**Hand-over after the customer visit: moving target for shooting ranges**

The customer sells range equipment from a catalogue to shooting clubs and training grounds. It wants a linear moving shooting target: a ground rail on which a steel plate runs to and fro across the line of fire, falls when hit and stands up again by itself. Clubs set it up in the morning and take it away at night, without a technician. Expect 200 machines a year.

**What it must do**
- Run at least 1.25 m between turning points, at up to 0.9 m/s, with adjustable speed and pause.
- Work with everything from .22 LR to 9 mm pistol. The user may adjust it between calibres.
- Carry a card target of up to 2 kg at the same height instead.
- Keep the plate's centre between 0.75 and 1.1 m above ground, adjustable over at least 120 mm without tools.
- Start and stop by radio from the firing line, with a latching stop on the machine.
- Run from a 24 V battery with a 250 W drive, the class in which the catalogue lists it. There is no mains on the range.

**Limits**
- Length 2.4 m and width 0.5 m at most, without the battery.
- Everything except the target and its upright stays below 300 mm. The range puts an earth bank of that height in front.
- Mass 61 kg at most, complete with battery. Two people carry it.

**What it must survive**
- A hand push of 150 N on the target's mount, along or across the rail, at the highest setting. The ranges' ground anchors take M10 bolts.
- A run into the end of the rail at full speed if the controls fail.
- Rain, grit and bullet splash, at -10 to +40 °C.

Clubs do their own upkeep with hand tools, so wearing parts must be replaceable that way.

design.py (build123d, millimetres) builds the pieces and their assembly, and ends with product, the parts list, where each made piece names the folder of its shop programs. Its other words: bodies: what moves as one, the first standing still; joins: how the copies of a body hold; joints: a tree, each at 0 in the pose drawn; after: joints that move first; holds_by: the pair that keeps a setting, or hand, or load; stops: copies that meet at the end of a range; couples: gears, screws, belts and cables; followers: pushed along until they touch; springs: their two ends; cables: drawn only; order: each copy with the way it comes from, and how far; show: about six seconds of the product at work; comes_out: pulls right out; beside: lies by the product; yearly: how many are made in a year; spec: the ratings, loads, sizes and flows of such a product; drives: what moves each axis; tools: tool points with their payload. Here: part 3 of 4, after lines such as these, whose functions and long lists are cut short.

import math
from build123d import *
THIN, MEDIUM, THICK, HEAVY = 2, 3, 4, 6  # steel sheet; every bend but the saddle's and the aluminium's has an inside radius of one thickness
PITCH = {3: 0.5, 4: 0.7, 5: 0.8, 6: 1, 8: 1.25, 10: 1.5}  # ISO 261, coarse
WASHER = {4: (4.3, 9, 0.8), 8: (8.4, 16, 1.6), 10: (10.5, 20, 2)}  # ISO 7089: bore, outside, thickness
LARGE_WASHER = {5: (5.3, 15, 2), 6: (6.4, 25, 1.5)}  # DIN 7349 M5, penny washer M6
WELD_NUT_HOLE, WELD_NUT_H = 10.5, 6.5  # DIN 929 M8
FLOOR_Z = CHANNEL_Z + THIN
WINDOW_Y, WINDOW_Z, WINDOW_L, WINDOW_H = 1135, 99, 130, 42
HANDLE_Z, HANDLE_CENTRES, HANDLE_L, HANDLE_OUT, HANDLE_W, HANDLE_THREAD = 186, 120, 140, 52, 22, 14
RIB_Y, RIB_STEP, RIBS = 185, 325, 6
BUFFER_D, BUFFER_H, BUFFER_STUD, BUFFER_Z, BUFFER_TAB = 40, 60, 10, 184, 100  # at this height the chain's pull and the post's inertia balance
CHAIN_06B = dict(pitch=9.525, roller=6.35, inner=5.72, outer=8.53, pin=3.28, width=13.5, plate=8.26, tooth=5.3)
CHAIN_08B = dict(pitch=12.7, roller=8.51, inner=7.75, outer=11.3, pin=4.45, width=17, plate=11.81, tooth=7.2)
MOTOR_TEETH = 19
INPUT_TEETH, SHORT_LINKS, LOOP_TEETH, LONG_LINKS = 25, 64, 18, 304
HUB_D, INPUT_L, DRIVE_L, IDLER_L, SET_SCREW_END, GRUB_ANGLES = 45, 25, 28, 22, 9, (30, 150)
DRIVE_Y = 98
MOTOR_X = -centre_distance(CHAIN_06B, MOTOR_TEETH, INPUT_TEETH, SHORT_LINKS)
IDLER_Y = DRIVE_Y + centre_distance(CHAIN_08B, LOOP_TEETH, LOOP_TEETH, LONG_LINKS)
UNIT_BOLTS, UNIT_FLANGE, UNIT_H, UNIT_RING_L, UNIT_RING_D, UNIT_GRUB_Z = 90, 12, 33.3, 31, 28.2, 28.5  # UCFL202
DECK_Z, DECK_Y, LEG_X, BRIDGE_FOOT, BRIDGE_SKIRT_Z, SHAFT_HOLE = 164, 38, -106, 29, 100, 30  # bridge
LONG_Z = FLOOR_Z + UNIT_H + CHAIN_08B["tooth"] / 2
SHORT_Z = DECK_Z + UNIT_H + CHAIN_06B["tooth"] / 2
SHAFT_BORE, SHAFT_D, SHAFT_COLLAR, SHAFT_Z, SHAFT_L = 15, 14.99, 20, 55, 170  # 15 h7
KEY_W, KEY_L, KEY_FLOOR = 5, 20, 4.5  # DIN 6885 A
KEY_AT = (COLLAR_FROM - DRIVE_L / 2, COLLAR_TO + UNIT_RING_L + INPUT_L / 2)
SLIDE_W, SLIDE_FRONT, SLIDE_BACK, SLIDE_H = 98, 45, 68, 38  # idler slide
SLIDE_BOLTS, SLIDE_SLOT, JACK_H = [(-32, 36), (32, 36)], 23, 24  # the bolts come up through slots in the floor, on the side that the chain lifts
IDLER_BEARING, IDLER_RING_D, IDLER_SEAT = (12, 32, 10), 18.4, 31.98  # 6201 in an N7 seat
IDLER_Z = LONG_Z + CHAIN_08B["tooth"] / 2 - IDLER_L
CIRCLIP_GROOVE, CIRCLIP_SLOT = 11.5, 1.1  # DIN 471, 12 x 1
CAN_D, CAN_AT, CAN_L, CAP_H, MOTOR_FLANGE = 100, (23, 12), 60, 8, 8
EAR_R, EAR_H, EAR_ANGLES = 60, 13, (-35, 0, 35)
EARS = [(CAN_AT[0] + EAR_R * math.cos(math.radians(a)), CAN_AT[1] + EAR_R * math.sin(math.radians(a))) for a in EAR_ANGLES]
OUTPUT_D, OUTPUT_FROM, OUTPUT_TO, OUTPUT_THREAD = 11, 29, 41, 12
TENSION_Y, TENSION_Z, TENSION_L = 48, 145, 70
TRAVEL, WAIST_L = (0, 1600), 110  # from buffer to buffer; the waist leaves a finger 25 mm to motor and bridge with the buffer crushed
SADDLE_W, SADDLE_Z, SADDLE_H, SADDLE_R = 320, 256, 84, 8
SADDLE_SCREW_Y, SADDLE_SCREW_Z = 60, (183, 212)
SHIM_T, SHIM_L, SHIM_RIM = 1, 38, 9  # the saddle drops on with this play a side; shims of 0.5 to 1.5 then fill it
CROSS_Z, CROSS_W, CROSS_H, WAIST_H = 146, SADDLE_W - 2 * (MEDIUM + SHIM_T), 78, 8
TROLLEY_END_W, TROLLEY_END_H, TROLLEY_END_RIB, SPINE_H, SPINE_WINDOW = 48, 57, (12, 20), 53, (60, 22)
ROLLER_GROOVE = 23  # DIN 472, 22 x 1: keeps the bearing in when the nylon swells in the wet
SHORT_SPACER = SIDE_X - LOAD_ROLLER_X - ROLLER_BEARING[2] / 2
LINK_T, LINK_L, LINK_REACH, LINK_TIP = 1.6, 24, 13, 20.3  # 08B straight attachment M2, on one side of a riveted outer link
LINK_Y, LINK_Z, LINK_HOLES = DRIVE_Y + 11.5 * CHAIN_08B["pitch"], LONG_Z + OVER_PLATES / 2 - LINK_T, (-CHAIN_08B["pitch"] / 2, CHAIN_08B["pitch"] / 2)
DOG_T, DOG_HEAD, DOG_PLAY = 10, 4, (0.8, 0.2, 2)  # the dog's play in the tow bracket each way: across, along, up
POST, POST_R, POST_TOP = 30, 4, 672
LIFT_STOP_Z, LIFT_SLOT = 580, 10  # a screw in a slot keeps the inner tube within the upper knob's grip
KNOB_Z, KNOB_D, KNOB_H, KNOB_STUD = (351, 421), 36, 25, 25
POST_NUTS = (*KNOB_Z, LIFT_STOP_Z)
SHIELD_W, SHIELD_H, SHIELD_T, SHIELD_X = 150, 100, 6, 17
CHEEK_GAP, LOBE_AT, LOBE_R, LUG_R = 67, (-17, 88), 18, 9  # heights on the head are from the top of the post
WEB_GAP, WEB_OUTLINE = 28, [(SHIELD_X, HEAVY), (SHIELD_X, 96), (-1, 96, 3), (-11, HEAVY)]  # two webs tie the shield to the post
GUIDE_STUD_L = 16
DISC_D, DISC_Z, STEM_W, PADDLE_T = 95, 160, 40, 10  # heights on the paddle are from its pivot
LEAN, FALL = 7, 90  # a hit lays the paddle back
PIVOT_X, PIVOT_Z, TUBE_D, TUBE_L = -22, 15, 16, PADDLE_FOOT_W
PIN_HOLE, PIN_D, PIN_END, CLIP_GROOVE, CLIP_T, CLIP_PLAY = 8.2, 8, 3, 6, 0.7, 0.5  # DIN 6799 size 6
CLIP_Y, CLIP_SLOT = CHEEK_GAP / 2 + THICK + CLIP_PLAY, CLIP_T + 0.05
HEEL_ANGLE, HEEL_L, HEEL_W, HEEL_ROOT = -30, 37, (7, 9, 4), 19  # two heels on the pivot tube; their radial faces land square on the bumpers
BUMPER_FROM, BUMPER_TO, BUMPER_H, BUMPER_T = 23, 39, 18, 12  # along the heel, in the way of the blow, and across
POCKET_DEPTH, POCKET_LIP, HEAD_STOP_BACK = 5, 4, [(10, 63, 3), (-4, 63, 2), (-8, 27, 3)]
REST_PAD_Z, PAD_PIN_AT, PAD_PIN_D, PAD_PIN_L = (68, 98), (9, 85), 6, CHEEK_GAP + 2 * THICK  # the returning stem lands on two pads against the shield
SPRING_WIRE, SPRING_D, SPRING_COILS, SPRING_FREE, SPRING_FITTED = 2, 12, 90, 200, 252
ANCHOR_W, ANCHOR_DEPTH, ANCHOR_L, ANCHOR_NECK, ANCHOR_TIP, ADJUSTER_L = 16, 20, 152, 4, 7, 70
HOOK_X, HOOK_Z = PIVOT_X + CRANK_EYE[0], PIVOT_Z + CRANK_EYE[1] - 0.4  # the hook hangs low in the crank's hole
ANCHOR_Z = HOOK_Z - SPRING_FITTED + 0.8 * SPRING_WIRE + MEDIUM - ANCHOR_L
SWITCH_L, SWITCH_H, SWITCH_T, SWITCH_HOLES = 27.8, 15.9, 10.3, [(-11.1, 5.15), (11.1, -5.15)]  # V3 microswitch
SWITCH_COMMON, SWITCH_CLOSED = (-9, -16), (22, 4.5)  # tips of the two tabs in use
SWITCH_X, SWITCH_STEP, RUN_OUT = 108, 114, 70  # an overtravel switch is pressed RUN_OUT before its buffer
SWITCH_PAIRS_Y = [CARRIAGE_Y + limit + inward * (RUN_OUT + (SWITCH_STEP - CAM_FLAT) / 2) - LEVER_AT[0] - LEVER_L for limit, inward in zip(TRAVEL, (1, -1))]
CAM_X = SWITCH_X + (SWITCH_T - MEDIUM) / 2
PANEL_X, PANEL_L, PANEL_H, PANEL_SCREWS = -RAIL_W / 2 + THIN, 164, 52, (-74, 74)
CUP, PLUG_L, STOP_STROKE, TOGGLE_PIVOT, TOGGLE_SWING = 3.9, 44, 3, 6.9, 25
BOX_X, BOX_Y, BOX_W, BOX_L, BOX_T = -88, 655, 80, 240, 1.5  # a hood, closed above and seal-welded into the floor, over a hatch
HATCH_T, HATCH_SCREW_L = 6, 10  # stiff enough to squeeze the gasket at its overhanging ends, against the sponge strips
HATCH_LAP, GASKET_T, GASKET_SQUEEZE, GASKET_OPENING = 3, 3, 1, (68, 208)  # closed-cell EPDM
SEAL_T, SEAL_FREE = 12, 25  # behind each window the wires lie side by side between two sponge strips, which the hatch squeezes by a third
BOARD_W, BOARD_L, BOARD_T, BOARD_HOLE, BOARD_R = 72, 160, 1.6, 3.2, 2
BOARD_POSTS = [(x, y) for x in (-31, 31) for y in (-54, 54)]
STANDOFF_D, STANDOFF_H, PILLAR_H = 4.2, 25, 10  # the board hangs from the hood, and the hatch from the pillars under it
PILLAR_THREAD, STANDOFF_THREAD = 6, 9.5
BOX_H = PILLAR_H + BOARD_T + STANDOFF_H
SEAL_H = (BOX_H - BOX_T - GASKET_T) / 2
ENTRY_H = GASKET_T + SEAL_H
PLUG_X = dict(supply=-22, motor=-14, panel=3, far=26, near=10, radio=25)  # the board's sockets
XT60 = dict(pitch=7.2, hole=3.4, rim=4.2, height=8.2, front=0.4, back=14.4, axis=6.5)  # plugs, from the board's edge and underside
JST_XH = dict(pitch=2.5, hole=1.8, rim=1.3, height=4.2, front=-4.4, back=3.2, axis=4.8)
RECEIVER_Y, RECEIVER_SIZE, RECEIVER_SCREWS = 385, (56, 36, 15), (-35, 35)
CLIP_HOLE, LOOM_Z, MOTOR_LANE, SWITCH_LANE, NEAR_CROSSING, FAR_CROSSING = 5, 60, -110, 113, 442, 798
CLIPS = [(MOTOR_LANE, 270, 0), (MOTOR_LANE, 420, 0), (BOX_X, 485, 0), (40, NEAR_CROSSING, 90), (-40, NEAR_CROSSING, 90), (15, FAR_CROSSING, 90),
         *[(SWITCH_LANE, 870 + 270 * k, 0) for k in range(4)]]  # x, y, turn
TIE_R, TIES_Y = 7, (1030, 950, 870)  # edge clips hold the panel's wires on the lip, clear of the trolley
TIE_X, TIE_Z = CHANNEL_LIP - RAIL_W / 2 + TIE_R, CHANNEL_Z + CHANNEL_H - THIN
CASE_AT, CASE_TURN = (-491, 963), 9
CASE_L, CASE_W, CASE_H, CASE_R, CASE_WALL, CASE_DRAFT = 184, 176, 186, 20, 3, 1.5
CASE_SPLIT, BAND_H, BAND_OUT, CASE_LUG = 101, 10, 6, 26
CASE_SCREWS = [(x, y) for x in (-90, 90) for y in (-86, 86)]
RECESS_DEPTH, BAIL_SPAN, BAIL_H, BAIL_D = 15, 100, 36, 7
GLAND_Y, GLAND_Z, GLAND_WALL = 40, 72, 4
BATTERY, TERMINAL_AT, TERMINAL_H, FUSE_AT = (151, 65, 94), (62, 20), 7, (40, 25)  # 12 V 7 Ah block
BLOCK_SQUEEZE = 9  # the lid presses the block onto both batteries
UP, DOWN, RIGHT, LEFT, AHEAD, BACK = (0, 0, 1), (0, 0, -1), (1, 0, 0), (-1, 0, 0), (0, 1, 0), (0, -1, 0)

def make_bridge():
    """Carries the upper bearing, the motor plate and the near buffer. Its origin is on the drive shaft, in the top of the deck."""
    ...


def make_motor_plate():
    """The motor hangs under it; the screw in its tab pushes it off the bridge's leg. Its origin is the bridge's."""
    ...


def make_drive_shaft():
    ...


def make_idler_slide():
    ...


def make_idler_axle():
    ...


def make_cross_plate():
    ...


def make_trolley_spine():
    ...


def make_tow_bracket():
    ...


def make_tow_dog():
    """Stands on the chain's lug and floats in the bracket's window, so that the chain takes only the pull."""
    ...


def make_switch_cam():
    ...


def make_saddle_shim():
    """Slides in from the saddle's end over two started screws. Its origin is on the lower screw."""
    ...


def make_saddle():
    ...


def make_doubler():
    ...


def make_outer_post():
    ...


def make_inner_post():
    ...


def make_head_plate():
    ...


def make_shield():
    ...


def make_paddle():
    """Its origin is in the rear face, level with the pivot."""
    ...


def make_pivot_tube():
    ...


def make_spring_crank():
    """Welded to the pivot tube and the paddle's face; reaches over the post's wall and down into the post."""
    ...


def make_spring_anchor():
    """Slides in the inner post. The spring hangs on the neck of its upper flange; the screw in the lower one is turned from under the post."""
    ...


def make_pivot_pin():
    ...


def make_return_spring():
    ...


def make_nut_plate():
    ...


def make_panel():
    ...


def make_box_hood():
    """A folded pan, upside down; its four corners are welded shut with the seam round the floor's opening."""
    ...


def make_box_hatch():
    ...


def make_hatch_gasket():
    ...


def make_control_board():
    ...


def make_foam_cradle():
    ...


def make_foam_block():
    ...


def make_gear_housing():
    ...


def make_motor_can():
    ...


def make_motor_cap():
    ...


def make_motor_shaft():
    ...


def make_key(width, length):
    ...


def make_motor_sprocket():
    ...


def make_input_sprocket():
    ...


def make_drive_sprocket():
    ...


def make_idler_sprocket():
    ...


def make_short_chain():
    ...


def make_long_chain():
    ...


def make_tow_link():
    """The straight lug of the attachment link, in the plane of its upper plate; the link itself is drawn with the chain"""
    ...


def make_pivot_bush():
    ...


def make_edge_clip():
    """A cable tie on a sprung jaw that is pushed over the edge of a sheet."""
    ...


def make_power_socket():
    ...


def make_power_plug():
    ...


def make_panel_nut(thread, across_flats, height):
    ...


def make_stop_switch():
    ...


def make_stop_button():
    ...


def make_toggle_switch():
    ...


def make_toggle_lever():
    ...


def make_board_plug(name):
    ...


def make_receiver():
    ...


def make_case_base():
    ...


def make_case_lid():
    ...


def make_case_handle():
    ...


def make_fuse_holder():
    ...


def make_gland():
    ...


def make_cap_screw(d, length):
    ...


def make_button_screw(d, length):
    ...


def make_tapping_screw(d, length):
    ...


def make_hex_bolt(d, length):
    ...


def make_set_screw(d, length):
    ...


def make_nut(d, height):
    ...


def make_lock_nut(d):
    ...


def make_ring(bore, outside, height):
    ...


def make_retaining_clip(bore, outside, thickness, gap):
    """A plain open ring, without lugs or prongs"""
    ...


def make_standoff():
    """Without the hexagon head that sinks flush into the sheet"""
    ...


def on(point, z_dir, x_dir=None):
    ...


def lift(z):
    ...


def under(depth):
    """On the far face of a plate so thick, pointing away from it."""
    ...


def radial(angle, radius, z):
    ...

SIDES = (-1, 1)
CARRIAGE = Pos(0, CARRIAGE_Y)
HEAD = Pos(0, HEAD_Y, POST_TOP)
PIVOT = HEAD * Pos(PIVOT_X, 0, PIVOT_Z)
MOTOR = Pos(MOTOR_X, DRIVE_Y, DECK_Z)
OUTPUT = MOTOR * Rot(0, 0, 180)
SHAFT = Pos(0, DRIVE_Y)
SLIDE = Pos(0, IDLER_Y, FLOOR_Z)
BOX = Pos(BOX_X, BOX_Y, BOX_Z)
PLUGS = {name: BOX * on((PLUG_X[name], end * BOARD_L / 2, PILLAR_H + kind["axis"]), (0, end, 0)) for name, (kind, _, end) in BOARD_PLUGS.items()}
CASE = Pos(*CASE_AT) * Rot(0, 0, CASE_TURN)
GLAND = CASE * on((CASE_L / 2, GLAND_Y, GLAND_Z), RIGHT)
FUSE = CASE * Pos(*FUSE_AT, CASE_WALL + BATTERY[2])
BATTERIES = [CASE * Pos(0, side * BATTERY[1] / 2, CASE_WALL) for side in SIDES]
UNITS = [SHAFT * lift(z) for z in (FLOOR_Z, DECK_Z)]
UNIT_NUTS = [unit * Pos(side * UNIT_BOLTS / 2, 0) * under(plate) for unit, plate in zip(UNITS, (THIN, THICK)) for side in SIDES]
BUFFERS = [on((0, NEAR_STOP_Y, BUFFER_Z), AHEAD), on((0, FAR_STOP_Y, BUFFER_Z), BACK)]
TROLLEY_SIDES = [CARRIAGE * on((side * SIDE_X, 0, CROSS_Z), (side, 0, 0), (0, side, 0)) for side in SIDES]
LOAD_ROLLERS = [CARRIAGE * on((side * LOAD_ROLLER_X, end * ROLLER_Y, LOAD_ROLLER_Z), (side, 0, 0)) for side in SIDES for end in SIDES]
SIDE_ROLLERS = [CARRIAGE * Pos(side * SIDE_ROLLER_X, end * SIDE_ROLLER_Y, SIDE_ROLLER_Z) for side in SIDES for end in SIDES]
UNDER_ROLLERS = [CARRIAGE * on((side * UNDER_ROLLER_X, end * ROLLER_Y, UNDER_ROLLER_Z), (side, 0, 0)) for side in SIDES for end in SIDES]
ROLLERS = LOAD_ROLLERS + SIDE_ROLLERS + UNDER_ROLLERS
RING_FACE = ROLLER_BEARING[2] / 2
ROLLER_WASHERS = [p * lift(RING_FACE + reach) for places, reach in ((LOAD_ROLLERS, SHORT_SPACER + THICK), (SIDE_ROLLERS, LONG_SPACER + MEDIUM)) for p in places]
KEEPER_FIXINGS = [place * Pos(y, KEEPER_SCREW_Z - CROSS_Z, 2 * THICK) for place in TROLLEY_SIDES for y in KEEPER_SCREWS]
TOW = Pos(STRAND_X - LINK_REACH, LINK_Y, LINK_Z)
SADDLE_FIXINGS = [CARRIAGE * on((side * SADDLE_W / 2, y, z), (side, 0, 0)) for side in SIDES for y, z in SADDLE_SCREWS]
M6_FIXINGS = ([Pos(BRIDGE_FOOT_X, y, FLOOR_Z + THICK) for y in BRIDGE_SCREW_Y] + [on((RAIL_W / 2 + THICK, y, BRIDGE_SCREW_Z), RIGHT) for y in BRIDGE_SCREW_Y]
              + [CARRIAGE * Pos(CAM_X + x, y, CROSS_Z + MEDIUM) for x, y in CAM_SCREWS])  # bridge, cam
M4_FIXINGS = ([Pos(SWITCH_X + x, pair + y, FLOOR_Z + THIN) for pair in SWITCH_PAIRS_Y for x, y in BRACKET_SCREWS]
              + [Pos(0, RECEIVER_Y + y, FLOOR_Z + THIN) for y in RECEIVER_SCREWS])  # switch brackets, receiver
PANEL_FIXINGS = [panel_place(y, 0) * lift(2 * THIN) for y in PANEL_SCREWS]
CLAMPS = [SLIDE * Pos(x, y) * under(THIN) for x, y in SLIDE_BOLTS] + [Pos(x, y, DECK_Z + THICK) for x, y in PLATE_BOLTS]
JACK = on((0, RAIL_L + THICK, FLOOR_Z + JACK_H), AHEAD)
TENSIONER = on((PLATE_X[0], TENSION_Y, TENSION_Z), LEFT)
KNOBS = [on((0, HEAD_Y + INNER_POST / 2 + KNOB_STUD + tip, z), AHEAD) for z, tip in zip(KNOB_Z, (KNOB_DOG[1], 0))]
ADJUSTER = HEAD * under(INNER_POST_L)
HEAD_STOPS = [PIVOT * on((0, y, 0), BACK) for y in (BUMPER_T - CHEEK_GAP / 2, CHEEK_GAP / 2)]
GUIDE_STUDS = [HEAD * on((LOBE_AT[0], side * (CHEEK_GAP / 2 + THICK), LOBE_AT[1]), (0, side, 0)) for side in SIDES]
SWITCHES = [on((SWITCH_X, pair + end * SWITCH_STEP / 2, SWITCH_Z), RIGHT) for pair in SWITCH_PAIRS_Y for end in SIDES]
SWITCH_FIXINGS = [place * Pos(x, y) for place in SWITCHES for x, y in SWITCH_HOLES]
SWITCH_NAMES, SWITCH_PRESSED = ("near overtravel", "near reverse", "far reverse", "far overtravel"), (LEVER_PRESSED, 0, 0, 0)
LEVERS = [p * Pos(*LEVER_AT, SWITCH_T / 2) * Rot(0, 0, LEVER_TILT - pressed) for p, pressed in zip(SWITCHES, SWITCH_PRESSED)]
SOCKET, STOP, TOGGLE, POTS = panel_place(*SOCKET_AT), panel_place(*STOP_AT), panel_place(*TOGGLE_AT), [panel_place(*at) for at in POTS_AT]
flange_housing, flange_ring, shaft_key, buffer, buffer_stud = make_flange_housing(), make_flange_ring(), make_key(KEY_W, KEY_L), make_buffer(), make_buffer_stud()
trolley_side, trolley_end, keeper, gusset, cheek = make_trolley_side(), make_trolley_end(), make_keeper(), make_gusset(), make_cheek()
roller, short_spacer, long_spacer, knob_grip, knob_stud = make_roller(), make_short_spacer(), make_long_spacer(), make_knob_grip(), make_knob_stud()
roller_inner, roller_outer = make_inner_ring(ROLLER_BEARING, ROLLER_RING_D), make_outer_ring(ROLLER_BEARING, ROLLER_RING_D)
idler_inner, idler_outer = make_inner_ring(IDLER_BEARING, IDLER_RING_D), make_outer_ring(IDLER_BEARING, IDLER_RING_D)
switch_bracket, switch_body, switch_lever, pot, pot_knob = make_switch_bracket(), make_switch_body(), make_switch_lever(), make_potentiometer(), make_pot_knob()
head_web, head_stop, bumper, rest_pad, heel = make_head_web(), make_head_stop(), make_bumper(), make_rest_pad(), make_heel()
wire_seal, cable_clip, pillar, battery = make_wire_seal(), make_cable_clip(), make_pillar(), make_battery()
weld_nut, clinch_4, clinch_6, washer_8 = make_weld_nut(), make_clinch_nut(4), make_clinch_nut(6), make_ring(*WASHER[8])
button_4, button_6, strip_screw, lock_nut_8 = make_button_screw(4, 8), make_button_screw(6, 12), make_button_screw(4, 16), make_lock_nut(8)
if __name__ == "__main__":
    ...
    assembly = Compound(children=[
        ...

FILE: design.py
        *[place * buffer_stud for place in BUFFERS],  # Buffer stud

        UNITS[1] * make_bridge(),  # Bridge-1
        UNITS[1] * make_motor_plate(),  # Motor plate-1
        *[place * button_6 for place in M6_FIXINGS],  # Button screw M6
        *[place * under(THICK + THIN) * clinch_6 for place in M6_FIXINGS],  # Clinch nut M6
        *[place * under(2 * MEDIUM + SHIM_T) * clinch_6 for place in SADDLE_FIXINGS],  # Clinch nut M6
        TENSIONER * under(THICK) * clinch_6,  # Clinch nut M6-15
        on((LEG_X - TENSION_L, TENSION_Y, TENSION_Z), LEFT) * make_hex_bolt(6, TENSION_L),  # Tension screw-1
        TENSIONER * make_nut(6, 5.2),  # Tension nut-1
        MOTOR * make_gear_housing(),  # Gear housing-1
        MOTOR * Pos(*CAN_AT, -MOTOR_FLANGE) * make_motor_can(),  # Motor can-1
        MOTOR * Pos(*CAN_AT, -MOTOR_FLANGE - CAN_L) * make_motor_cap(),  # Motor cap-1
        *[MOTOR * Pos(x, y, THICK) * make_cap_screw(6, 16) for x, y in EARS],  # Cap screw M6
        OUTPUT * make_motor_shaft(),  # Motor shaft-1
        OUTPUT * on((3, 0, (OUTPUT_FROM + OUTPUT_TO) / 2), RIGHT, UP) * make_key(4, 10),  # Motor key-1
        OUTPUT * lift(SHORT_Z - DECK_Z) * make_motor_sprocket(),  # Motor sprocket-1
        OUTPUT * lift(OUTPUT_TO + WASHER[8][2]) * lock_nut_8,  # Motor nut-1
        Pos(MOTOR_X, DRIVE_Y, SHORT_Z) * make_short_chain(),  # Short chain-1
        *[unit * flange_housing for unit in UNITS],  # Flange housing
        *[unit * flange_ring for unit in UNITS],  # Flange ring
        *[unit * radial(angle, SHAFT_D / 2 + 6, UNIT_GRUB_Z) * make_set_screw(6, 6) for unit in UNITS for angle in GRUB_ANGLES],  # Grub screw
        *[unit * Pos(side * UNIT_BOLTS / 2, 0, UNIT_FLANGE) * make_hex_bolt(10, 30) for unit in UNITS for side in SIDES],  # Bolt M10
        *[place * make_ring(*WASHER[10]) for place in UNIT_NUTS],  # Washer M10
        *[place * lift(WASHER[10][2]) * make_lock_nut(10) for place in UNIT_NUTS],  # Lock nut M10
        SHAFT * lift(SHAFT_Z) * make_drive_shaft(),  # Drive shaft-1
        *[SHAFT * on((KEY_FLOOR, 0, SHAFT_Z + z), RIGHT, UP) * shaft_key for z in KEY_AT],  # Shaft key
        SHAFT * lift(LONG_Z) * make_drive_sprocket(),  # Drive sprocket-1
        SHAFT * lift(SHORT_Z) * make_input_sprocket(),  # Input sprocket-1
        *[unit * radial(angle, tip + 10, UNIT_H + hub - SET_SCREW_END) * make_set_screw(6, 10)
          for unit, hub in zip(UNITS, (DRIVE_L, INPUT_L)) for angle, tip in ((0, KEY_FLOOR + KEY_W), (90, SHAFT_D / 2))],  # Set screw
        SHAFT * lift(LONG_Z) * Rot(0, 0, 90) * make_long_chain(),  # Long chain-1
        SLIDE * make_idler_slide(),  # Idler slide-1
        SLIDE * lift(THICK) * make_idler_axle(),  # Idler axle-1
        *[Pos(0, IDLER_Y, IDLER_Z + k * IDLER_BEARING[2]) * idler_inner for k in range(2)],  # Idler inner ring
        *[Pos(0, IDLER_Y, IDLER_Z + k * IDLER_BEARING[2]) * idler_outer for k in range(2)],  # Idler outer ring
        Pos(0, IDLER_Y, LONG_Z) * make_idler_sprocket(),  # Idler sprocket-1
        Pos(0, IDLER_Y, IDLER_Z + 2 * IDLER_BEARING[2]) * make_retaining_clip(CIRCLIP_GROOVE, 15.5, 1, 3.3),  # Circlip-1
        *[place * under(THICK + plate) * weld_nut for place, plate in zip(CLAMPS, (THIN, THIN, THICK, THICK))],  # Weld nut
        SLIDE * on((0, SLIDE_BACK - THICK, JACK_H), BACK) * weld_nut,  # Weld nut-5
        *[place * washer_8 for place in ROLLER_WASHERS + CLAMPS + [JACK, OUTPUT * lift(OUTPUT_TO)]],  # Washer M8
        *[place * lift(WASHER[8][2]) * make_hex_bolt(8, 20) for place in CLAMPS + ROLLER_WASHERS[4:]],  # Clamp bolt
        JACK * lift(WASHER[8][2]) * make_hex_bolt(8, 40),  # Jack screw-1
        JACK * under(THICK) * make_nut(8, 6.8),  # Jack nut-1

        CARRIAGE * lift(CROSS_Z) * make_cross_plate(),  # Cross plate-1
        *[place * trolley_side for place in TROLLEY_SIDES],  # Trolley side
        *[CARRIAGE * on((0, y, CROSS_Z + MEDIUM), BACK) * trolley_end for y in (THICK - WAIST_L / 2, WAIST_L / 2)],  # Trolley end
        CARRIAGE * on((-MEDIUM / 2, 0, CROSS_Z + MEDIUM + SPINE_H / 2), RIGHT) * make_trolley_spine(),  # Trolley spine-1
        *[place * roller for place in ROLLERS],  # Roller
        *[place * lift(-RING_FACE) * roller_inner for place in ROLLERS],  # Roller inner ring
        *[place * lift(-RING_FACE) * roller_outer for place in ROLLERS],  # Roller outer ring
        *[place * lift(RING_FACE) * make_retaining_clip(18, ROLLER_GROOVE, 1, 5) for place in ROLLERS],  # Roller circlip
        *[place * lift(RING_FACE) * short_spacer for place in LOAD_ROLLERS + UNDER_ROLLERS],  # Short spacer
        *[place * lift(RING_FACE) * long_spacer for place in SIDE_ROLLERS],  # Long spacer
        *[place * under(RING_FACE) * make_cap_screw(8, 35) for place in LOAD_ROLLERS],  # Load roller screw
        *[place * under(RING_FACE) * make_cap_screw(8, 20) for place in SIDE_ROLLERS],  # Side roller screw
        *[place * lift(RING_FACE + SHORT_SPACER + THICK) * make_button_screw(8, 30) for place in UNDER_ROLLERS],  # Under roller screw
        *[place * lift(WASHER[8][2]) * lock_nut_8 for place in ROLLER_WASHERS[:4]],  # Lock nut M8
        *[place * under(RING_FACE) * make_nut(8, 6.8) for place in UNDER_ROLLERS],  # Under roller nut
        *[place * lift(THICK) * keeper for place in TROLLEY_SIDES],  # Keeper
        *[place * button_6 for place in KEEPER_FIXINGS],  # Button screw M6
        *[place * under(2 * THICK) * clinch_6 for place in KEEPER_FIXINGS],  # Clinch nut M6
        TOW * make_tow_link(),  # Tow link-1
        TOW * on((-DOG_T / 2, 0, LINK_T), RIGHT) * make_tow_dog(),  # Tow dog-1
        TOW * lift(LINK_T + DOG_PLAY[2]) * make_tow_bracket(),  # Tow bracket-1
        *[TOW * Pos(0, y) * under(0) * make_cap_screw(4, 12) for y in LINK_HOLES],  # Tow screw
        CARRIAGE * Pos(CAM_X, 0, CROSS_Z) * make_switch_cam(),  # Switch cam-1
        CARRIAGE * lift(SADDLE_Z) * make_saddle(),  # Saddle-1
        CARRIAGE * lift(SADDLE_Z - MEDIUM - HEAVY) * make_doubler(),  # Doubler-1
        *[place * button_6 for place in SADDLE_FIXINGS],  # Saddle screw
        *[CARRIAGE * on((side * (SADDLE_W / 2 - MEDIUM - SHIM_T / 2), end * SADDLE_SCREW_Y, SADDLE_SCREW_Z[0]), (end, 0, 0), (0, end, 0)) * make_saddle_shim()
          for side in SIDES for end in SIDES],  # Saddle shim
        CARRIAGE * lift(SADDLE_Z) * make_outer_post(),  # Outer post-1
        *[CARRIAGE * on((-side * THICK / 2, side * POST / 2, SADDLE_Z), (side, 0, 0), (0, side, 0)) * gusset for side in SIDES],  # Gusset
        *[CARRIAGE * on((0, POST / 2, z), AHEAD) * weld_nut for z in POST_NUTS],  # Weld nut
        *[place * under(THICK) * weld_nut for place in BUFFERS],  # Weld nut
        CARRIAGE * on((0, POST / 2 + WELD_NUT_H, LIFT_STOP_Z), AHEAD) * make_button_screw(8, 12),  # Lift stop screw-1
        *[place * knob_grip for place in KNOBS],  # Knob grip
        *[place * knob_stud for place in KNOBS],  # Knob stud

        HEAD * make_inner_post(),  # Inner post-1
        HEAD * make_head_plate(),  # Head plate-1
        *[HEAD * on((0, y, 0), BACK) * cheek for y in (-CHEEK_GAP / 2, CHEEK_GAP / 2 + THICK)],  # Cheek
        *[HEAD * on((0, y, 0), BACK) * head_web for y in (-WEB_GAP / 2, WEB_GAP / 2 + THICK)],  # Head web
        *[place * head_stop for place in HEAD_STOPS],  # Head stop
        HEAD * on((SHIELD_X, 0, SHIELD_H / 2), RIGHT) * make_shield(),  # Shield-1
        *[place * Rot(0, 0, HEEL_ANGLE + FALL) * bumper for place in HEAD_STOPS],  # Bumper
        *[PIVOT * on((0, y, 0), BACK) * rest_pad for y in (0, BUMPER_T)],  # Rest pad
        HEAD * on((PAD_PIN_AT[0], -PAD_PIN_L / 2, PAD_PIN_AT[1]), AHEAD) * make_ring(0.6 * PAD_PIN_D, PAD_PIN_D, PAD_PIN_L),  # Pad pin-1
        *[place * make_set_screw(8, GUIDE_STUD_L) for place in GUIDE_STUDS],  # Guide stud
        *[place * under(THICK) * make_nut(8, 4) for place in GUIDE_STUDS],  # Thin nut M8
        PIVOT * Rot(0, LEAN, 0) * on((-PADDLE_T / 2, 0, 0), RIGHT) * make_paddle(),  # Paddle-1
        PIVOT * on((0, -TUBE_L / 2, 0), AHEAD) * make_pivot_tube(),  # Pivot tube-1
        PIVOT * on((0, THICK / 2, 0), BACK) * make_spring_crank(),  # Spring crank-1
        *[PIVOT * on((0, y, 0), BACK) * heel for y in (PADDLE_T - TUBE_L / 2, TUBE_L / 2)],  # Heel
        *[PIVOT * on((0, side * TUBE_L / 2, 0), (0, side, 0)) * make_pivot_bush() for side in SIDES],  # Pivot bush
        PIVOT * on((0, 0, 0), AHEAD) * make_pivot_pin(),  # Pivot pin-1
        *[PIVOT * on((0, side * CLIP_Y, 0), (0, side, 0)) * make_retaining_clip(CLIP_GROOVE, 12, CLIP_T, 5.2) for side in SIDES],  # E clip

        HEAD * Pos(HOOK_X, 0, HOOK_Z - SPRING_FITTED) * Rot(0, 0, 90) * make_return_spring(),  # Return spring-1
        HEAD * lift(ANCHOR_Z) * make_spring_anchor(),  # Spring anchor-1
        ADJUSTER * make_ring(*LARGE_WASHER[6]),  # Post washer-1
        ADJUSTER * lift(LARGE_WASHER[6][2]) * make_hex_bolt(6, ADJUSTER_L),  # Adjusting screw-1

        *[Pos(SWITCH_X, y, FLOOR_Z) * switch_bracket for y in SWITCH_PAIRS_Y],  # Switch bracket
        *[place * switch_body for place in SWITCHES],  # Switch body
        *[place * switch_lever for place in LEVERS],  # Switch lever
        *[place * lift(SWITCH_T) * make_cap_screw(3, 16) for place in SWITCH_FIXINGS],  # Switch screw
        *[place * lift(-THIN - MEDIUM) * make_nut_plate() for place in SWITCHES],  # Nut plate
        Pos(0, RECEIVER_Y, FLOOR_Z) * Rot(0, 0, 90) * make_receiver(),  # Receiver-1
        *[place * make_ring(*WASHER[4]) for place in M4_FIXINGS],  # Washer M4
        *[place * lift(WASHER[4][2]) * button_4 for place in M4_FIXINGS],  # Button screw M4
        *[place * under(2 * THIN) * clinch_4 for place in M4_FIXINGS + PANEL_FIXINGS],  # Clinch nut M4
        *[Pos(x, y, FLOOR_Z) * Rot(0, 0, turn) * cable_clip for x, y, turn in CLIPS],  # Cable clip
        *[Pos(TIE_X, y, TIE_Z) * make_edge_clip() for y in TIES_Y],  # Edge clip
        BOX * make_box_hood(),  # Box hood-1
        BOX * lift(-HATCH_T) * make_box_hatch(),  # Box hatch-1
        BOX * make_hatch_gasket(),  # Hatch gasket-1
        BOX * lift(PILLAR_H) * make_control_board(),  # Control board-1
        PLUGS["supply"] * make_board_plug("supply"),  # Supply plug-1
        PLUGS["motor"] * make_board_plug("motor"),  # Motor plug-1
        *[PLUGS[name] * make_board_plug(name) for name in ("near", "far")],  # Loom plug
        PLUGS["panel"] * make_board_plug("panel"),  # Panel plug-1
        PLUGS["radio"] * make_board_plug("radio"),  # Radio plug-1
        *[BOX * Pos(x, y, PILLAR_H + BOARD_T) * make_standoff() for x, y in BOARD_POSTS],  # Standoff
        *[BOX * Pos(x, y, PILLAR_H) * under(0) * pillar for x, y in BOARD_POSTS],  # Pillar
        *[BOX * Pos(x, y) * under(HATCH_T) * make_button_screw(3, HATCH_SCREW_L) for x, y in BOARD_POSTS],  # Hatch screw
        *[BOX * on((0, end * (BOX_L / 2 - BOX_T), z), (0, -end, 0)) * wire_seal for z in (BOX_H - BOX_T - SEAL_H / 2, GASKET_T + SEAL_H / 2) for end in SIDES],  # Wire seal
        on((PANEL_X, WINDOW_Y, WINDOW_Z), RIGHT) * make_panel(),  # Panel-1
        *[place * button_4 for place in PANEL_FIXINGS],  # Panel screw
        SOCKET * make_power_socket(),  # Power socket-1
        SOCKET * lift(THIN) * make_panel_nut(20, 23, 2),  # Socket nut-1
        SOCKET * make_power_plug(),  # Power plug-1
        STOP * make_stop_switch(),  # Stop switch-1
        STOP * make_stop_button(),  # Stop button-1
        STOP * under(0) * make_panel_nut(16, 19, 3),  # Stop nut-1
        TOGGLE * make_toggle_switch(),  # Toggle switch-1
        TOGGLE * lift(TOGGLE_PIVOT) * Rot(0, -TOGGLE_SWING / 2, 0) * make_toggle_lever(),  # Toggle lever-1
        TOGGLE * lift(THIN) * make_panel_nut(6, 8, 2),  # Toggle nut-1
        *[place * pot for place in POTS],  # Potentiometer
        *[place * pot_knob for place in POTS],  # Pot knob
        *[place * lift(THIN) * make_panel_nut(7, 10, 2) for place in POTS],  # Pot nut

        CASE * make_case_base(),  # Case base-1
        CASE * make_case_lid(),  # Case lid-1
        CASE * lift(CASE_H - RECESS_DEPTH) * make_case_handle(),  # Case handle-1
        *[CASE * Pos(x, y, CASE_SPLIT + BAND_H) * make_tapping_screw(3.5, 19) for x, y in CASE_SCREWS],  # Case screw
        CASE * lift(CASE_WALL) * make_foam_cradle(),  # Foam cradle-1
        CASE * lift(CASE_WALL + BATTERY[2] - BLOCK_SQUEEZE) * make_foam_block(),  # Foam block-1
        *[place * battery for place in BATTERIES],  # Battery
        FUSE * make_fuse_holder(),  # Fuse holder-1
        GLAND * make_gland(),  # Gland-1
        GLAND * under(GLAND_WALL) * make_panel_nut(16, 20, 4),  # Gland nut-1
    ])


# ---- wiring
def point(place, x=0, y=0, z=0):
    return tuple((place * Pos(x, y, z)).position)


def wire(diameter, colour, *way):
    """way: points, each with the direction in which the wire passes it."""
    return {"d": diameter, "finish": f"{colour} plastic", "through": [["frame", list(at), list(toward)] for at, toward in way]}


def abreast(way, across, up):
    """The way of one wire in a loom: so far to the right of the loom's middle, and so far above it."""
    return [(tuple(Vector(at) + Vector(toward).cross(Vector(UP)).normalized() * across + Vector(0, 0, up)), toward) for at, toward in way]


def into_box(end, pin_x, kind=JST_XH):
    """Through a window of the control box, between its foam strips and through a plug to one pin of a socket at the board's edge."""
    passage = [(BOX_L / 2 + 3, ENTRY_H), (BOX_L / 2 - BOX_T - SEAL_T, ENTRY_H)]
    in_plug = [(BOARD_L / 2 + step, PILLAR_H + kind["axis"]) for step in (kind["back"], -10)]
    return [(point(BOX, pin_x, end * y, z), (0, -end, 0)) for y, z in passage + in_plug]


def switch_wires(first, heading, loom, socket_x):
    """Common and normally closed tab of a pair of end switches, down into their loom."""
    wires = []
    for k, colour in enumerate(("yellow", "yellow", "blue", "blue")[::heading[1]]):
        place, across, up = SWITCHES[first + k // 2], 2 * k - 3, -2
        if k % 2:
            x, y, z = point(place, *SWITCH_CLOSED, SWITCH_T / 2)
            start, y = [((x, y, z), AHEAD), ((x, y + 10, z - 10), DOWN)], y + 10
        else:
            x, y, z = point(place, *SWITCH_COMMON, SWITCH_T / 2)
            start = [((x, y, z), DOWN)]
        joins_loom = ((SWITCH_LANE, y + 18 * heading[1], LOOM_Z), heading)
        wires.append(wire(1.6, colour, *start, *abreast([joins_loom, *loom], across, up), *into_box(-heading[1], socket_x + heading[1] * 1.25 * across)))
    return wires


NEAR_LOOM = [((SWITCH_LANE, NEAR_CROSSING - 18, LOOM_Z), AHEAD), ((SWITCH_LANE - 18, NEAR_CROSSING, LOOM_Z), LEFT), ((BOX_X + 18, NEAR_CROSSING, LOOM_Z), LEFT),
             ((BOX_X, NEAR_CROSSING + 18, LOOM_Z), AHEAD), ((BOX_X, 503, LOOM_Z), AHEAD)]
FAR_LOOM = [((SWITCH_LANE, FAR_CROSSING + 18, LOOM_Z), BACK), ((SWITCH_LANE - 18, FAR_CROSSING, LOOM_Z), LEFT), ((-45, FAR_CROSSING, LOOM_Z), LEFT)]
MOTOR_LOOM = [((MOTOR_LANE, 175, 90), (0, 1, -0.3)), ((MOTOR_LANE, 255, LOOM_Z), AHEAD), ((MOTOR_LANE, 485, LOOM_Z), AHEAD)]
RADIO_LOOM = [((-RECEIVER_SIZE[1] / 2, RECEIVER_Y + 12, LOOM_Z), LEFT), ((BOX_X + 18, RECEIVER_Y + 12, LOOM_Z), LEFT), ((BOX_X, RECEIVER_Y + 30, LOOM_Z), AHEAD), NEAR_LOOM[-1]]
PANEL_LOOM = [*[((TIE_X, y, TIE_Z), BACK) for y in (TIES_Y[0] + 6, TIES_Y[-1] - 6)], ((TIE_X, 836, 98), (0, -1, -2)), ((TIE_X, 808, 68), BACK)]  # it drops outside the rollers' way
SUPPLY_LOOM = [((-107, 1110, 119), BACK), *abreast(PANEL_LOOM, 0, 3.5)]
PANEL_LUGS = ([point(STOP, x, 0, -24) for x in (3, -3)] + [point(TOGGLE, x, 0, -14) for x in (3, -3)] + [point(pot, x, 0, -13) for pot in POTS for x in (5, 0, -5)])
PANEL_COLOURS = ("yellow", "yellow", "red", "red", "blue", "white", "brown", "blue", "white", "brown")
POLES = [[point(place, TERMINAL_AT[0], side * TERMINAL_AT[1], BATTERY[2] + TERMINAL_H) for side in SIDES] for place in BATTERIES]  # minus, plus
OUT_OF_CASE = tuple(Vector(RIGHT).rotate(Axis.Z, CASE_TURN))


def to_gland(y):
    return [(point(CASE, CASE_L / 2 - 14, GLAND_Y + y, 105), DOWN), (point(CASE, CASE_L / 2 - 14, GLAND_Y + y, GLAND_Z + 10), DOWN),
            (point(GLAND, y, 0, -4), OUT_OF_CASE), (point(GLAND, y, 0, 10), OUT_OF_CASE)]


# Rails: 24 V, 20 A from two 12 V 7 Ah batteries in series, through the 20 A fuse, the lead and the GX20 (two 10 A pins a pole) to J1;
#   24 V, 0.2 A for the controls, through F1 and the power toggle (J5); from that 5 V, 1 A (U1) and 12 V, 0.1 A for the gate drivers (U5).
# Motor, 13.5 A rated: main relay K1, bridge Q1 to Q4 with drivers U3 and U4, shunt R1 in the motor's lead, J2, two 2.5 mm2 wires. It has no brake or encoder.
#   U6 and U7 chop the bridge at 20 A, driving or braking. The controller drops K1 after 2 s at that limit (a jam), or at 90 C on the sensor U8.
# Stop button (J5) and both overtravel switches (J3, J4): normally closed, in series with the coil of K1. When K1 drops it cuts the bridge's supply
#   and lays the bridge on the resistor R2, which brakes the motor either way. A one-second pulse (Q8) bridges the overtravel switches, but never
#   the stop button, so that a parked carriage can creep off them. U2 reads the link between the two switches (R25, R26) to know at which end it stands.
# Reversing switches (J3, J4), speed and pause potentiometers (J5), radio receiver (J6): 5 V inputs of the controller U2.
#   Below 0.5 m/s the controller runs on 20 mm past a reversing switch, by time, before it brakes.
cables = [
    wire(8, "black", (point(GLAND, z=10), OUT_OF_CASE), (point(GLAND, z=30), OUT_OF_CASE), ((-305, 1076, 80), (1, 0.7, 0.2)),
         (point(SOCKET, z=PLUG_L + 15), RIGHT), (point(SOCKET, z=PLUG_L), RIGHT)),
    wire(3, "red", (POLES[1][1], UP), (point(FUSE, 11, 18, 44), tuple(Vector(-1, -1, 0).rotate(Axis.Z, CASE_TURN))), (point(FUSE, 0, 8, 26), DOWN)),
    wire(3, "red", (point(FUSE, 0, -8, 26), UP), (point(FUSE, 19, 3, 46), tuple(Vector(5, 3, 0).rotate(Axis.Z, CASE_TURN))), *to_gland(1.6)),
    wire(3, "blue", (POLES[0][1], UP), (point(CASE, TERMINAL_AT[0], 0, 117), tuple(Vector(AHEAD).rotate(Axis.Z, CASE_TURN))), (POLES[1][0], DOWN)),
    wire(3, "black", (POLES[0][0], UP), (point(CASE, 74, -8, 140), tuple(Vector(AHEAD).rotate(Axis.Z, CASE_TURN))), *to_gland(-1.6)),
    *[wire(3, colour, (point(SOCKET, side * CUP, CUP, -13.5), RIGHT), *abreast(SUPPLY_LOOM, 2 * side, 0), *into_box(1, PLUG_X["supply"] - 3.6 * side, XT60))
      for side, colour in zip(SIDES, ("red", "black"))],
    *[wire(3, colour, (point(MOTOR * Pos(*CAN_AT) * Rot(0, 0, 35 - 3 * side), CAN_D / 2, 0, -MOTOR_FLANGE - CAN_L - 3), (1, 0.7, 0)),
           *abreast(MOTOR_LOOM, 2 * side, 0), *into_box(-1, PLUG_X["motor"] + 3.6 * side, XT60)) for side, colour in zip(SIDES, ("red", "black"))],
    *switch_wires(0, AHEAD, NEAR_LOOM, PLUG_X["near"]),
    *switch_wires(2, BACK, FAR_LOOM, PLUG_X["far"]),
    *[wire(1.6, colour, (lug, RIGHT), ((-103 - 1.6 * (k // 2), lug[1] - 14, lug[2] - 2 * (k % 2)), BACK), *abreast(PANEL_LOOM, 4 - 2 * (k // 2), 1 - 2 * (k % 2)),
           *into_box(1, PLUG_X["panel"] + 2.5 * (k - 4.5))) for k, (lug, colour) in enumerate(zip(PANEL_LUGS, PANEL_COLOURS))],
    *[wire(1.6, colour, *abreast(RADIO_LOOM, 2 * k, 1), *into_box(-1, PLUG_X["radio"] + 2.5 * k)) for k, colour in zip((-1, 0, 1), ("red", "white", "black"))],
    *[wire(2, colour, *[(point(SOCKET, side * CUP, y, -12.5), UP) for y in (-CUP, CUP)]) for side, colour in zip(SIDES, ("red", "black"))],  # each pole's two cups
]


# ---- lists for the product
def each(name, first, last=None):
    """Copies 1 to first, or first to last."""
    return [f"{name}-{k}" for k in (range(first, last + 1) if last else range(1, first + 1))]


def put(copies, toward=None, travel=40, **more):
    step = {"put": [copies] if isinstance(copies, str) else copies, **more}
    return {**step, "from": list(toward), "travel": travel} if toward else step


def group(name, *steps):
    return {"group": name, "steps": list(steps)}


def joined(how, to, copies):
    return [[copy, to, how] for copy in copies]


def thread(male, d, start, end, pitch=None):
    """Its ends are heights on the piece's z axis, or points."""
    start, end = [list(p) if isinstance(p, tuple) else [0, 0, p] for p in (start, end)]
    return {"male": male, "d": d, "pitch": pitch or PITCH[d], "from": start, "to": end}


def unit(name, material, finish, grams, *threads, **more):
    return {"bought": name, "material": material, "finish": finish, "grams": grams, **({"threads": list(threads)} if threads else {}), **more}


def hub_threads(chain, length):
    z = length - SET_SCREW_END - chain["tooth"] / 2
    return thread(False, 6, (HUB_D / 2, 0, z), (9.8, 0, z)), thread(False, 6, (0, HUB_D / 2, z), (0, SHAFT_BORE / 2, z))


def axis_of(place):
    return list(Plane(place).z_dir)


def hinge(name, base, place, **more):
    return {"name": name, "type": "hinge", "on": base, "moves": name, "at": point(place), "axis": axis_of(place), **more}


HAND = 150  # newtons
OUT_OF_POCKET = list(Vector(0, 0, -POCKET_DEPTH - 4).rotate(Axis.Y, -HEEL_ANGLE - FALL))
KNOBS_OUT = {"lower knob": 4 * 360, "upper knob": 4 * 360}  # the upper dog point has left its hole
STEEL, GREEN, DARK, ZINC = "mild steel S235", "#2c4a32 paint", "#38383c paint", "zinc steel"
MADE = [
    (STEEL, GREEN, ["Channel", "Drive end plate", "Idler end plate", "Foot", "Cover tab", "Rib", "Guide", "Stop plate", "Bridge", "Motor plate", "Panel", "Box hood"]),
    (STEEL, DARK, ["Cross plate", "Trolley side", "Trolley end", "Trolley spine", "Tow bracket", "Saddle", "Doubler", "Outer post", "Gusset"]),
    (STEEL, DARK, ["Inner post", "Head plate", "Head web", "Cheek", "Head stop", "Pivot tube", "Spring crank", "Heel"]),
    (STEEL, ZINC, ["Idler slide", "Idler axle", "Switch cam", "Switch bracket", "Nut plate", "Keeper", "Tow dog", "Spring anchor"]),
    ("wear steel 450 HB", "white paint", ["Paddle"]),
    ("wear steel 450 HB", DARK, ["Shield"]),
    ("steel C45", ZINC, ["Drive shaft"]),
    ("stainless steel 303", "stainless steel", ["Pivot pin"]),
    ("free-cutting steel 11SMnPb30", ZINC, ["Short spacer", "Long spacer"]),
    ("galvanised steel DX51D", ZINC, ["Saddle shim"]),
    ("aluminium 5052-H32", "aluminium", ["Box hatch"]),
    ("spring steel", ZINC, ["Return spring"]),
    ("PA6", "white plastic", ["Roller"]),
    ("HDPE", "black plastic", ["Chain strip"]),
    ("rubber", "black rubber", ["Bumper", "Rest pad"]),  # polyurethane rubber, 90 Shore A
    ("foam", "black foam", ["Foam cradle", "Foam block", "Hatch gasket"]),
    ("FR4", "green plastic", ["Control board"]),
    (STEEL, GREEN, ["Cross member"]),
    ("aluminium 5052-H32", GREEN, ["Cover", "Chain guard"]),
]
STANDARD = {
    "Cap screw M6": "ISO4762 M6x16", "Load roller screw": "ISO4762 M8x35", "Side roller screw": "ISO4762 M8x20", "Tow screw": "ISO4762 M4x12", "Switch screw": "ISO4762 M3x16",
    "Button screw M6": "ISO7380 M6x12", "Button screw M4": "ISO7380 M4x8", "Under roller screw": "ISO7380 M8x30", "Under roller nut": "ISO4032 M8", "Hatch screw": f"ISO7380 M3x{HATCH_SCREW_L}",
    "Strip screw": "ISO7380 M4x16", "Strip washer": "ISO7089 M4", "Strip nut": "ISO10511 M4", "Motor nut": "ISO10511 M8", "Adjusting screw": f"ISO4017 M6x{ADJUSTER_L}",
    "Tension screw": f"ISO4017 M6x{TENSION_L}", "Clamp bolt": "ISO4017 M8x20", "Jack screw": "ISO4017 M8x40", "Bolt M10": "ISO4017 M10x30",
    "Grub screw": "ISO4026 M6x6", "Set screw": "ISO4026 M6x10", "Tension nut": "ISO4032 M6", "Jack nut": "ISO4032 M8", "Thin nut M8": "ISO4035 M8",
    **{f"Lock nut M{d}": f"ISO10511 M{d}" for d in (8, 10)}, **{f"Washer M{d}": f"ISO7089 M{d}" for d in (4, 8, 10)},
    "Clinch nut M4": "CLINCH M4", "Clinch nut M6": "CLINCH M6", "Gland": "GLAND M16",
    "Roller inner ring": "BEARING 608", "Roller outer ring": "BEARING 608", "Idler inner ring": "BEARING 6201", "Idler outer ring": "BEARING 6201",
}
BLACKENED = {"Saddle screw": "ISO7380 M6x12", "Cover screw": "ISO7380 M5x10", "Lift stop screw": "ISO7380 M8x12",
             "Panel screw": "ISO7380 M4x8", "E clip": "DIN6799 6", "Case screw": "TAPPING 3.5x19"}
GEARMOTOR = "DC gear motor 24 V 250 W 13.5 A, gearbox 9.8:1, 320 rpm, 7.5 N m"
LONG_CHAIN = f"roller chain 08B-1, {LONG_LINKS} pitches, one with a straight M2 lug on one side"  # its joining link lies elsewhere, with the clip on top
FLANGE_UNIT = "two-bolt flange ball bearing unit, UCFL202 pattern, bore 15, greased for life"
STAR_KNOB = f"star knob {KNOB_D}, M8x{KNOB_STUD} stud with dog point"
RUBBER_BUFFER = f"rubber buffer with stud {BUFFER_D} x {BUFFER_H}, M8 x {BUFFER_STUD}, 55 Shore A"
MICROSWITCH = "lever microswitch V3, sealed, roller lever 25 mm, 5 A 250 V"
GX_SOCKET = "GX20-4 panel socket, rear mounted, 4 solder cups, 250 V, 10 A a pin"
STOP_UNIT = "latching stop button 16 mm, 22 mm head, twist release, 1 NC, 3 A"
TOGGLE_UNIT = "miniature toggle switch, 6 mm bush, 2 lugs, 3 A 250 V"
POT_UNIT = "rotary potentiometer 16 mm, 10k linear, M7, with knob"
BATTERY_CASE = "moulded carrying case 196 x 188 x 186 with bail handle"


def wheel(k, spacer):
    """Bearing, circlip and spacer go into a roller."""
    out = axis_of(ROLLERS[k - 1])
    return [put(f"Roller-{k}"), put([f"Roller inner ring-{k}", f"Roller outer ring-{k}"], out), put(f"Roller circlip-{k}", out), put(spacer, out)]


def load_roller_steps(k):
    out, back = axis_of(LOAD_ROLLERS[k - 1]), axis_of(LOAD_ROLLERS[k - 1] * under(0))
    return [group(f"roller {k}", *wheel(k, f"Short spacer-{k}")), put(f"@roller {k}", DOWN, 60), put(f"Load roller screw-{k}", back, 38),
            put(f"Washer M8-{k}", out, 20), put(f"Lock nut M8-{k}", out, 20)]


def side_roller_steps(k):
    return [group(f"roller {k}", *wheel(k, f"Long spacer-{k - 4}"), put(f"Side roller screw-{k - 4}", DOWN)), put(f"@roller {k}", DOWN, 60),
            put(f"Washer M8-{k}", UP), put(f"Clamp bolt-{k}", UP)]


def keeper_steps(n, out, back, way):
    """A keeper takes its two rollers on the bench, is lowered beside the guide and brought along to the trolley."""
    steps = [step for k in (2 * n - 1, 2 * n) for step in (
        group(f"roller {k + 8}", *wheel(k + 8, f"Short spacer-{k + 4}")), put(f"@roller {k + 8}", back), put(f"Under roller screw-{k}", out), put(f"Under roller nut-{k}", back))]
    return [group(f"keeper {n}", put(f"Keeper-{n}"), *steps), put(f"@keeper {n}", path=way), put(each("Button screw M6", 5 + 2 * n, 6 + 2 * n), out, 20)]


def switch_steps(k):
    return [group(f"switch pair {k}", put(f"Switch bracket-{k}"), *[put([f"Switch body-{n}", f"Switch lever-{n}"], RIGHT) for n in (2 * k - 1, 2 * k)],
                  put(each("Nut plate", 2 * k - 1, 2 * k), LEFT), put(each("Switch screw", 4 * k - 3, 4 * k), RIGHT)),
            put(f"@switch pair {k}", path=[[-3, 0, 0], [0, 0, 100]])]


product = {
    "name": "Linear moving shooting target",
    "yearly": 200,
    "pieces": {
        **{name: {"folder": name.lower().replace(" ", "_"), "material": material, "finish": finish} for material, finish, names in MADE for name in names},
        **{name: {"bought": size} for name, size in STANDARD.items()},
        **{name: {"bought": size, "finish": "blackened steel"} for name, size in BLACKENED.items()},
        "Guide stud": {"bought": f"ISO4026 M8x{GUIDE_STUD_L}", "finish": ZINC},
        "Gear housing": unit(GEARMOTOR, "aluminium A380", "aluminium", 600, *[thread(False, 6, (x, y, 0), (x, y, -EAR_H)) for x, y in EARS]),
        "Motor can": unit(GEARMOTOR, "steel", "black paint", 1550),
        "Motor cap": unit(GEARMOTOR, "aluminium A380", "aluminium", 130),
        "Motor shaft": unit(GEARMOTOR, "steel", "bright steel", 45, thread(True, 8, OUTPUT_TO, OUTPUT_TO + OUTPUT_THREAD)),
        "Motor key": unit("parallel key DIN6885 A 4 x 4 x 10", "steel C45", "steel", 1.2),
        "Shaft key": unit("parallel key DIN6885 A 5 x 5 x 20", "steel C45", "steel", 3.7),
        "Motor sprocket": unit(f"sprocket 06B-1, {MOTOR_TEETH} teeth, bore 11, keyway 4", "steel C45", ZINC, 135),
        "Input sprocket": unit(f"sprocket 06B-1, {INPUT_TEETH} teeth, bore 15, keyway 5", "steel C45", "steel", 375, *hub_threads(CHAIN_06B, INPUT_L)),
        "Drive sprocket": unit(f"sprocket 08B-1, {LOOP_TEETH} teeth, bore 15, keyway 5", "steel C45", "steel", 430, *hub_threads(CHAIN_08B, DRIVE_L)),
        "Idler sprocket": unit(f"idler sprocket 08B-1, {LOOP_TEETH} teeth, bore 32", "steel C45", "steel", 265),
        "Short chain": unit(f"roller chain 06B-1, simplex, {SHORT_LINKS} pitches", "steel", "grey steel", 250),
        "Long chain": unit(LONG_CHAIN, "steel", "grey steel", 2660),
        "Tow link": unit(LONG_CHAIN, "steel", "grey steel", 4),
        "Flange housing": unit(FLANGE_UNIT, "cast iron", "black paint", 400),
        "Flange ring": unit(FLANGE_UNIT, "bearing steel 100Cr6", "bright steel", 90,
                            *[thread(False, 6, point(radial(a, UNIT_RING_D / 2, UNIT_GRUB_Z)), point(radial(a, SHAFT_BORE / 2, UNIT_GRUB_Z))) for a in GRUB_ANGLES]),
        "Circlip": unit("shaft circlip DIN 471 12 x 1, groove 11.5 x 1.1", "spring steel", "blackened spring steel", 0.5, flexible=True),
        "Roller circlip": unit("bore circlip DIN 472 22 x 1", "spring steel", "blackened spring steel", 1.1, flexible=True),
        "Weld nut": unit("hexagon weld nut DIN 929 M8", "steel", DARK, 6, thread(False, 8, WELD_NUT_H, -0.9)),
        "Pad pin": unit(f"spring pin ISO 8752 {PAD_PIN_D} x {PAD_PIN_L}", "spring steel", ZINC, 10.5),
        "Pivot bush": unit("flanged plain bush 8 x 10 x 10, flange 15, plastic", "filled pa6 with solid lubricant", "dark grey plastic", 0.55),
        "Post washer": unit("large or penny washer M6, 25 x 1.5, zinc steel", "mild steel", ZINC, 5.4),
        "Cover washer": unit("thick washer DIN 7349 M5, 15 x 2", "steel", "blackened steel", 2.4),
        "Standoff": unit(f"self-clinching standoff M3 x {STANDOFF_H}, blind, steel", "steel", ZINC, 2.2, thread(False, 3, 0, STANDOFF_THREAD)),
        "Handle": unit(f"bridge handle, {HANDLE_CENTRES} centres, M6 inserts", "PA6-GF30", "black plastic", 70,
                       *[thread(False, 6, (side * HANDLE_CENTRES / 2, 0, 0), (side * HANDLE_CENTRES / 2, 0, HANDLE_THREAD)) for side in SIDES]),
        "Knob grip": unit(STAR_KNOB, "PA6-GF30", "black plastic", 13),
        "Knob stud": unit(STAR_KNOB, "steel", ZINC, 17, thread(True, 8, 0, -KNOB_STUD)),
        "Buffer": unit(RUBBER_BUFFER, "rubber", "black rubber", 82),
        "Buffer stud": unit(RUBBER_BUFFER, "steel", ZINC, 24, thread(True, 8, 0, -BUFFER_STUD)),
        "Wire seal": unit(f"self-adhesive EPDM sponge strip {SEAL_T} x {SEAL_FREE}, closed cell, cut from the roll", "foam", "black foam", 2),
        "Cable clip": unit("push-in nylon cable clip for a 5 mm hole", "PA6", "black plastic", 0.6, flexible=True),
        "Edge clip": unit("edge clip with cable tie, for sheet of 1 to 3 mm", "PA6", "black plastic", 1, flexible=True),
        "Pillar": unit(f"brass board pillar M3, {PILLAR_H} long, {PILLAR_THREAD} mm stud", "brass", "brass", 1.8,
                       thread(True, 3, 0, -PILLAR_THREAD), thread(False, 3, PILLAR_H, PILLAR_H - PILLAR_THREAD)),
        "Switch body": unit(MICROSWITCH, "pbt", "black plastic", 6.1),
        "Switch lever": unit(MICROSWITCH, "stainless steel 304", "stainless steel", 0.8),
        "Supply plug": unit("XT60 cable plug, female, keyed, 30 A", "PA6", "yellow plastic", 3.5),
        "Motor plug": unit("XT60 cable plug, male, keyed, 30 A", "PA6", "yellow plastic", 3.5),
        **{f"{name} plug": unit(f"JST XHP-{poles} crimp plug, keyed", "PA6", "white plastic", 0.1 * poles) for name, poles in (("Loom", 4), ("Panel", 10), ("Radio", 3))},
        "Receiver": unit("433 MHz radio receiver in a flanged case, inner aerial, 5 V 10 mA", "ABS", "black plastic", 30),
        "Power socket": unit(GX_SOCKET, "zinc alloy, nickel plated", "nickel", 19, thread(True, 20, 0, 13, 1)),
        "Socket nut": unit("panel nut M20 x 1", "brass", "nickel", 2.4, thread(False, 20, 0, 2, 1)),
        "Power plug": unit("GX aviation plug GX20-4, 4 contacts, 250 V, 10 A", "zinc alloy, nickel plated", "nickel", 41, thread(False, 20, 4.5, 13, 1)),
        "Stop switch": unit(STOP_UNIT, "PA6", "black plastic", 8, thread(True, 16, 0, -10, 1)),
        "Stop button": unit(STOP_UNIT, "PA6", "red plastic", 4),
        "Stop nut": unit("panel nut M16 x 1", "brass", "nickel", 2.8, thread(False, 16, 0, 3, 1)),
        "Toggle switch": unit(TOGGLE_UNIT, "brass", "nickel", 3.4, thread(True, 6, 0.5, 9, 0.75)),
        "Toggle lever": unit(TOGGLE_UNIT, "brass", "chrome", 0.9),
        "Toggle nut": unit("panel nut M6 x 0.75", "brass", "brass", 0.5, thread(False, 6, 0, 2, 0.75)),
        "Potentiometer": unit(POT_UNIT, "steel", ZINC, 6.5, thread(True, 7, 1, 7, 0.75)),
        "Pot knob": unit(POT_UNIT, "aluminium", "black plastic", 3.5),
        "Pot nut": unit("panel nut M7 x 0.75", "brass", "nickel", 0.8, thread(False, 7, 0, 2, 0.75)),
        "Case base": unit(BATTERY_CASE + ", base", "ABS", "#45464a plastic", 330),
        "Case lid": unit(BATTERY_CASE + ", lid", "ABS", "#45464a plastic", 330),
        "Case handle": unit(BATTERY_CASE + ", lid", "steel", "chrome", 70),
        "Battery": unit("sealed lead-acid battery 12 V 7 Ah, 151 x 65 x 94", "ABS", "black plastic", 2200),
        "Fuse holder": unit("blade fuse holder with 20 A fuse", "PA6", "black plastic", 14),
        "Gland nut": unit("gland lock nut M16 x 1.5", "PA6", "black plastic", 1, thread(False, 16, 0, 4, 1.5)),
    },
    "bodies": {
        "frame": ["Channel-1"],
        "carriage": ["Cross plate-1", *each("Trolley side", 2), *each("Trolley end", 2), "Trolley spine-1", *each("Keeper", 2), *each("Roller inner ring", 12),
                     *each("Short spacer", 8), *each("Long spacer", 4), *each("Load roller screw", 4), *each("Side roller screw", 4), *each("Under roller screw", 4),
                     *each("Under roller nut", 4), *each("Washer M8", 8), *each("Lock nut M8", 4), *each("Clamp bolt", 5, 8), "Tow link-1", "Tow dog-1", "Tow bracket-1", *each("Tow screw", 2),
                     "Switch cam-1", *each("Button screw M6", 5, 10), *each("Clinch nut M6", 5, 14), *each("Clinch nut M6", 16, 19), "Saddle-1", "Doubler-1",
                     *each("Saddle screw", 8), *each("Saddle shim", 4), "Outer post-1", "Lift stop screw-1", *each("Gusset", 2), *each("Weld nut", 6, 8)],
        "head": ["Inner post-1", "Head plate-1", *each("Head web", 2), *each("Cheek", 2), *each("Head stop", 2), "Shield-1", *each("Bumper", 2), *each("Rest pad", 2), "Pad pin-1",
                 *each("Guide stud", 2), *each("Thin nut M8", 2), "Pivot pin-1", *each("E clip", 2), "Return spring-1", "Spring anchor-1", "Post washer-1", "Adjusting screw-1"],
        "paddle": ["Paddle-1", "Pivot tube-1", "Spring crank-1", *each("Heel", 2), *each("Pivot bush", 2)],
        "lower knob": ["Knob grip-1", "Knob stud-1"],
        "upper knob": ["Knob grip-2", "Knob stud-2"],
        "motor output": ["Motor shaft-1", "Motor key-1", "Motor sprocket-1", "Washer M8-14", "Motor nut-1"],
        "drive shaft": ["Drive shaft-1", *each("Shaft key", 2), "Drive sprocket-1", "Input sprocket-1", *each("Set screw", 4), *each("Flange ring", 2), *each("Grub screw", 4)],
        "idler": ["Idler sprocket-1", *each("Idler outer ring", 2)],
        **{f"roller {k}": [f"Roller-{k}", f"Roller outer ring-{k}", f"Roller circlip-{k}"] for k in range(1, len(ROLLERS) + 1)},
        **{name: [f"Switch lever-{k}"] for k, name in enumerate(SWITCH_NAMES, 1)},
        "stop button": ["Stop button-1"], "power toggle": ["Toggle lever-1"], "speed knob": ["Pot knob-1"], "pause knob": ["Pot knob-2"],
    },
    "joins": [  # MAG fillet and stitch welds, the weld nuts too. Every machine screw without a lock nut takes medium threadlocker
        *joined("weld", "Channel-1", [*each("Rib", 6), *each("Cross member", RIBS), "Drive end plate-1", "Idler end plate-1", "Box hood-1"]),
        *joined("weld", "Guide-1", [*each("Rib", 6), "Idler end plate-1"]),
        *joined("weld", "Guide-2", [*each("Rib", 6), "Idler end plate-1"]),
        *joined("weld", "Drive end plate-1", each("Foot", 2) + each("Cover tab", 2)),
        *joined("weld", "Idler end plate-1", each("Foot", 3, 4) + each("Cover tab", 3, 6) + ["Stop plate-1"]), ["Weld nut-10", "Stop plate-1", "weld"],
        ["Chain guard-1", "Cover-1", "weld"],  # TIG
        *joined("weld", "Bridge-1", [*each("Weld nut", 3, 4), "Weld nut-9"]),
        *joined("weld", "Idler slide-1", ["Idler axle-1", *each("Weld nut", 2), "Weld nut-5"]),
        *joined("weld", "Cross plate-1", [*each("Trolley side", 2), *each("Trolley end", 2), "Tow bracket-1"]),
        *joined("weld", "Trolley spine-1", ["Cross plate-1", *each("Trolley end", 2)]),
        *joined("weld", "Saddle-1", ["Doubler-1", "Outer post-1", *each("Gusset", 2)]),
        *joined("weld", "Outer post-1", each("Gusset", 2) + each("Weld nut", 6, 8)),
        *joined("weld", "Head plate-1", ["Inner post-1", *each("Head web", 2)]),
        *joined("weld", "Shield-1", each("Head web", 2) + each("Cheek", 2)), *[[f"Head stop-{k}", f"Cheek-{k}", "weld"] for k in (1, 2)],
        *joined("weld", "Pivot tube-1", ["Paddle-1", "Spring crank-1", *each("Heel", 2)]), *joined("weld", "Paddle-1", each("Heel", 2)),
        *joined("press", "Channel-1", each("Clinch nut M6", 4) + each("Clinch nut M4", 6)),
        *joined("press", "Switch cam-1", each("Clinch nut M6", 5, 6)),
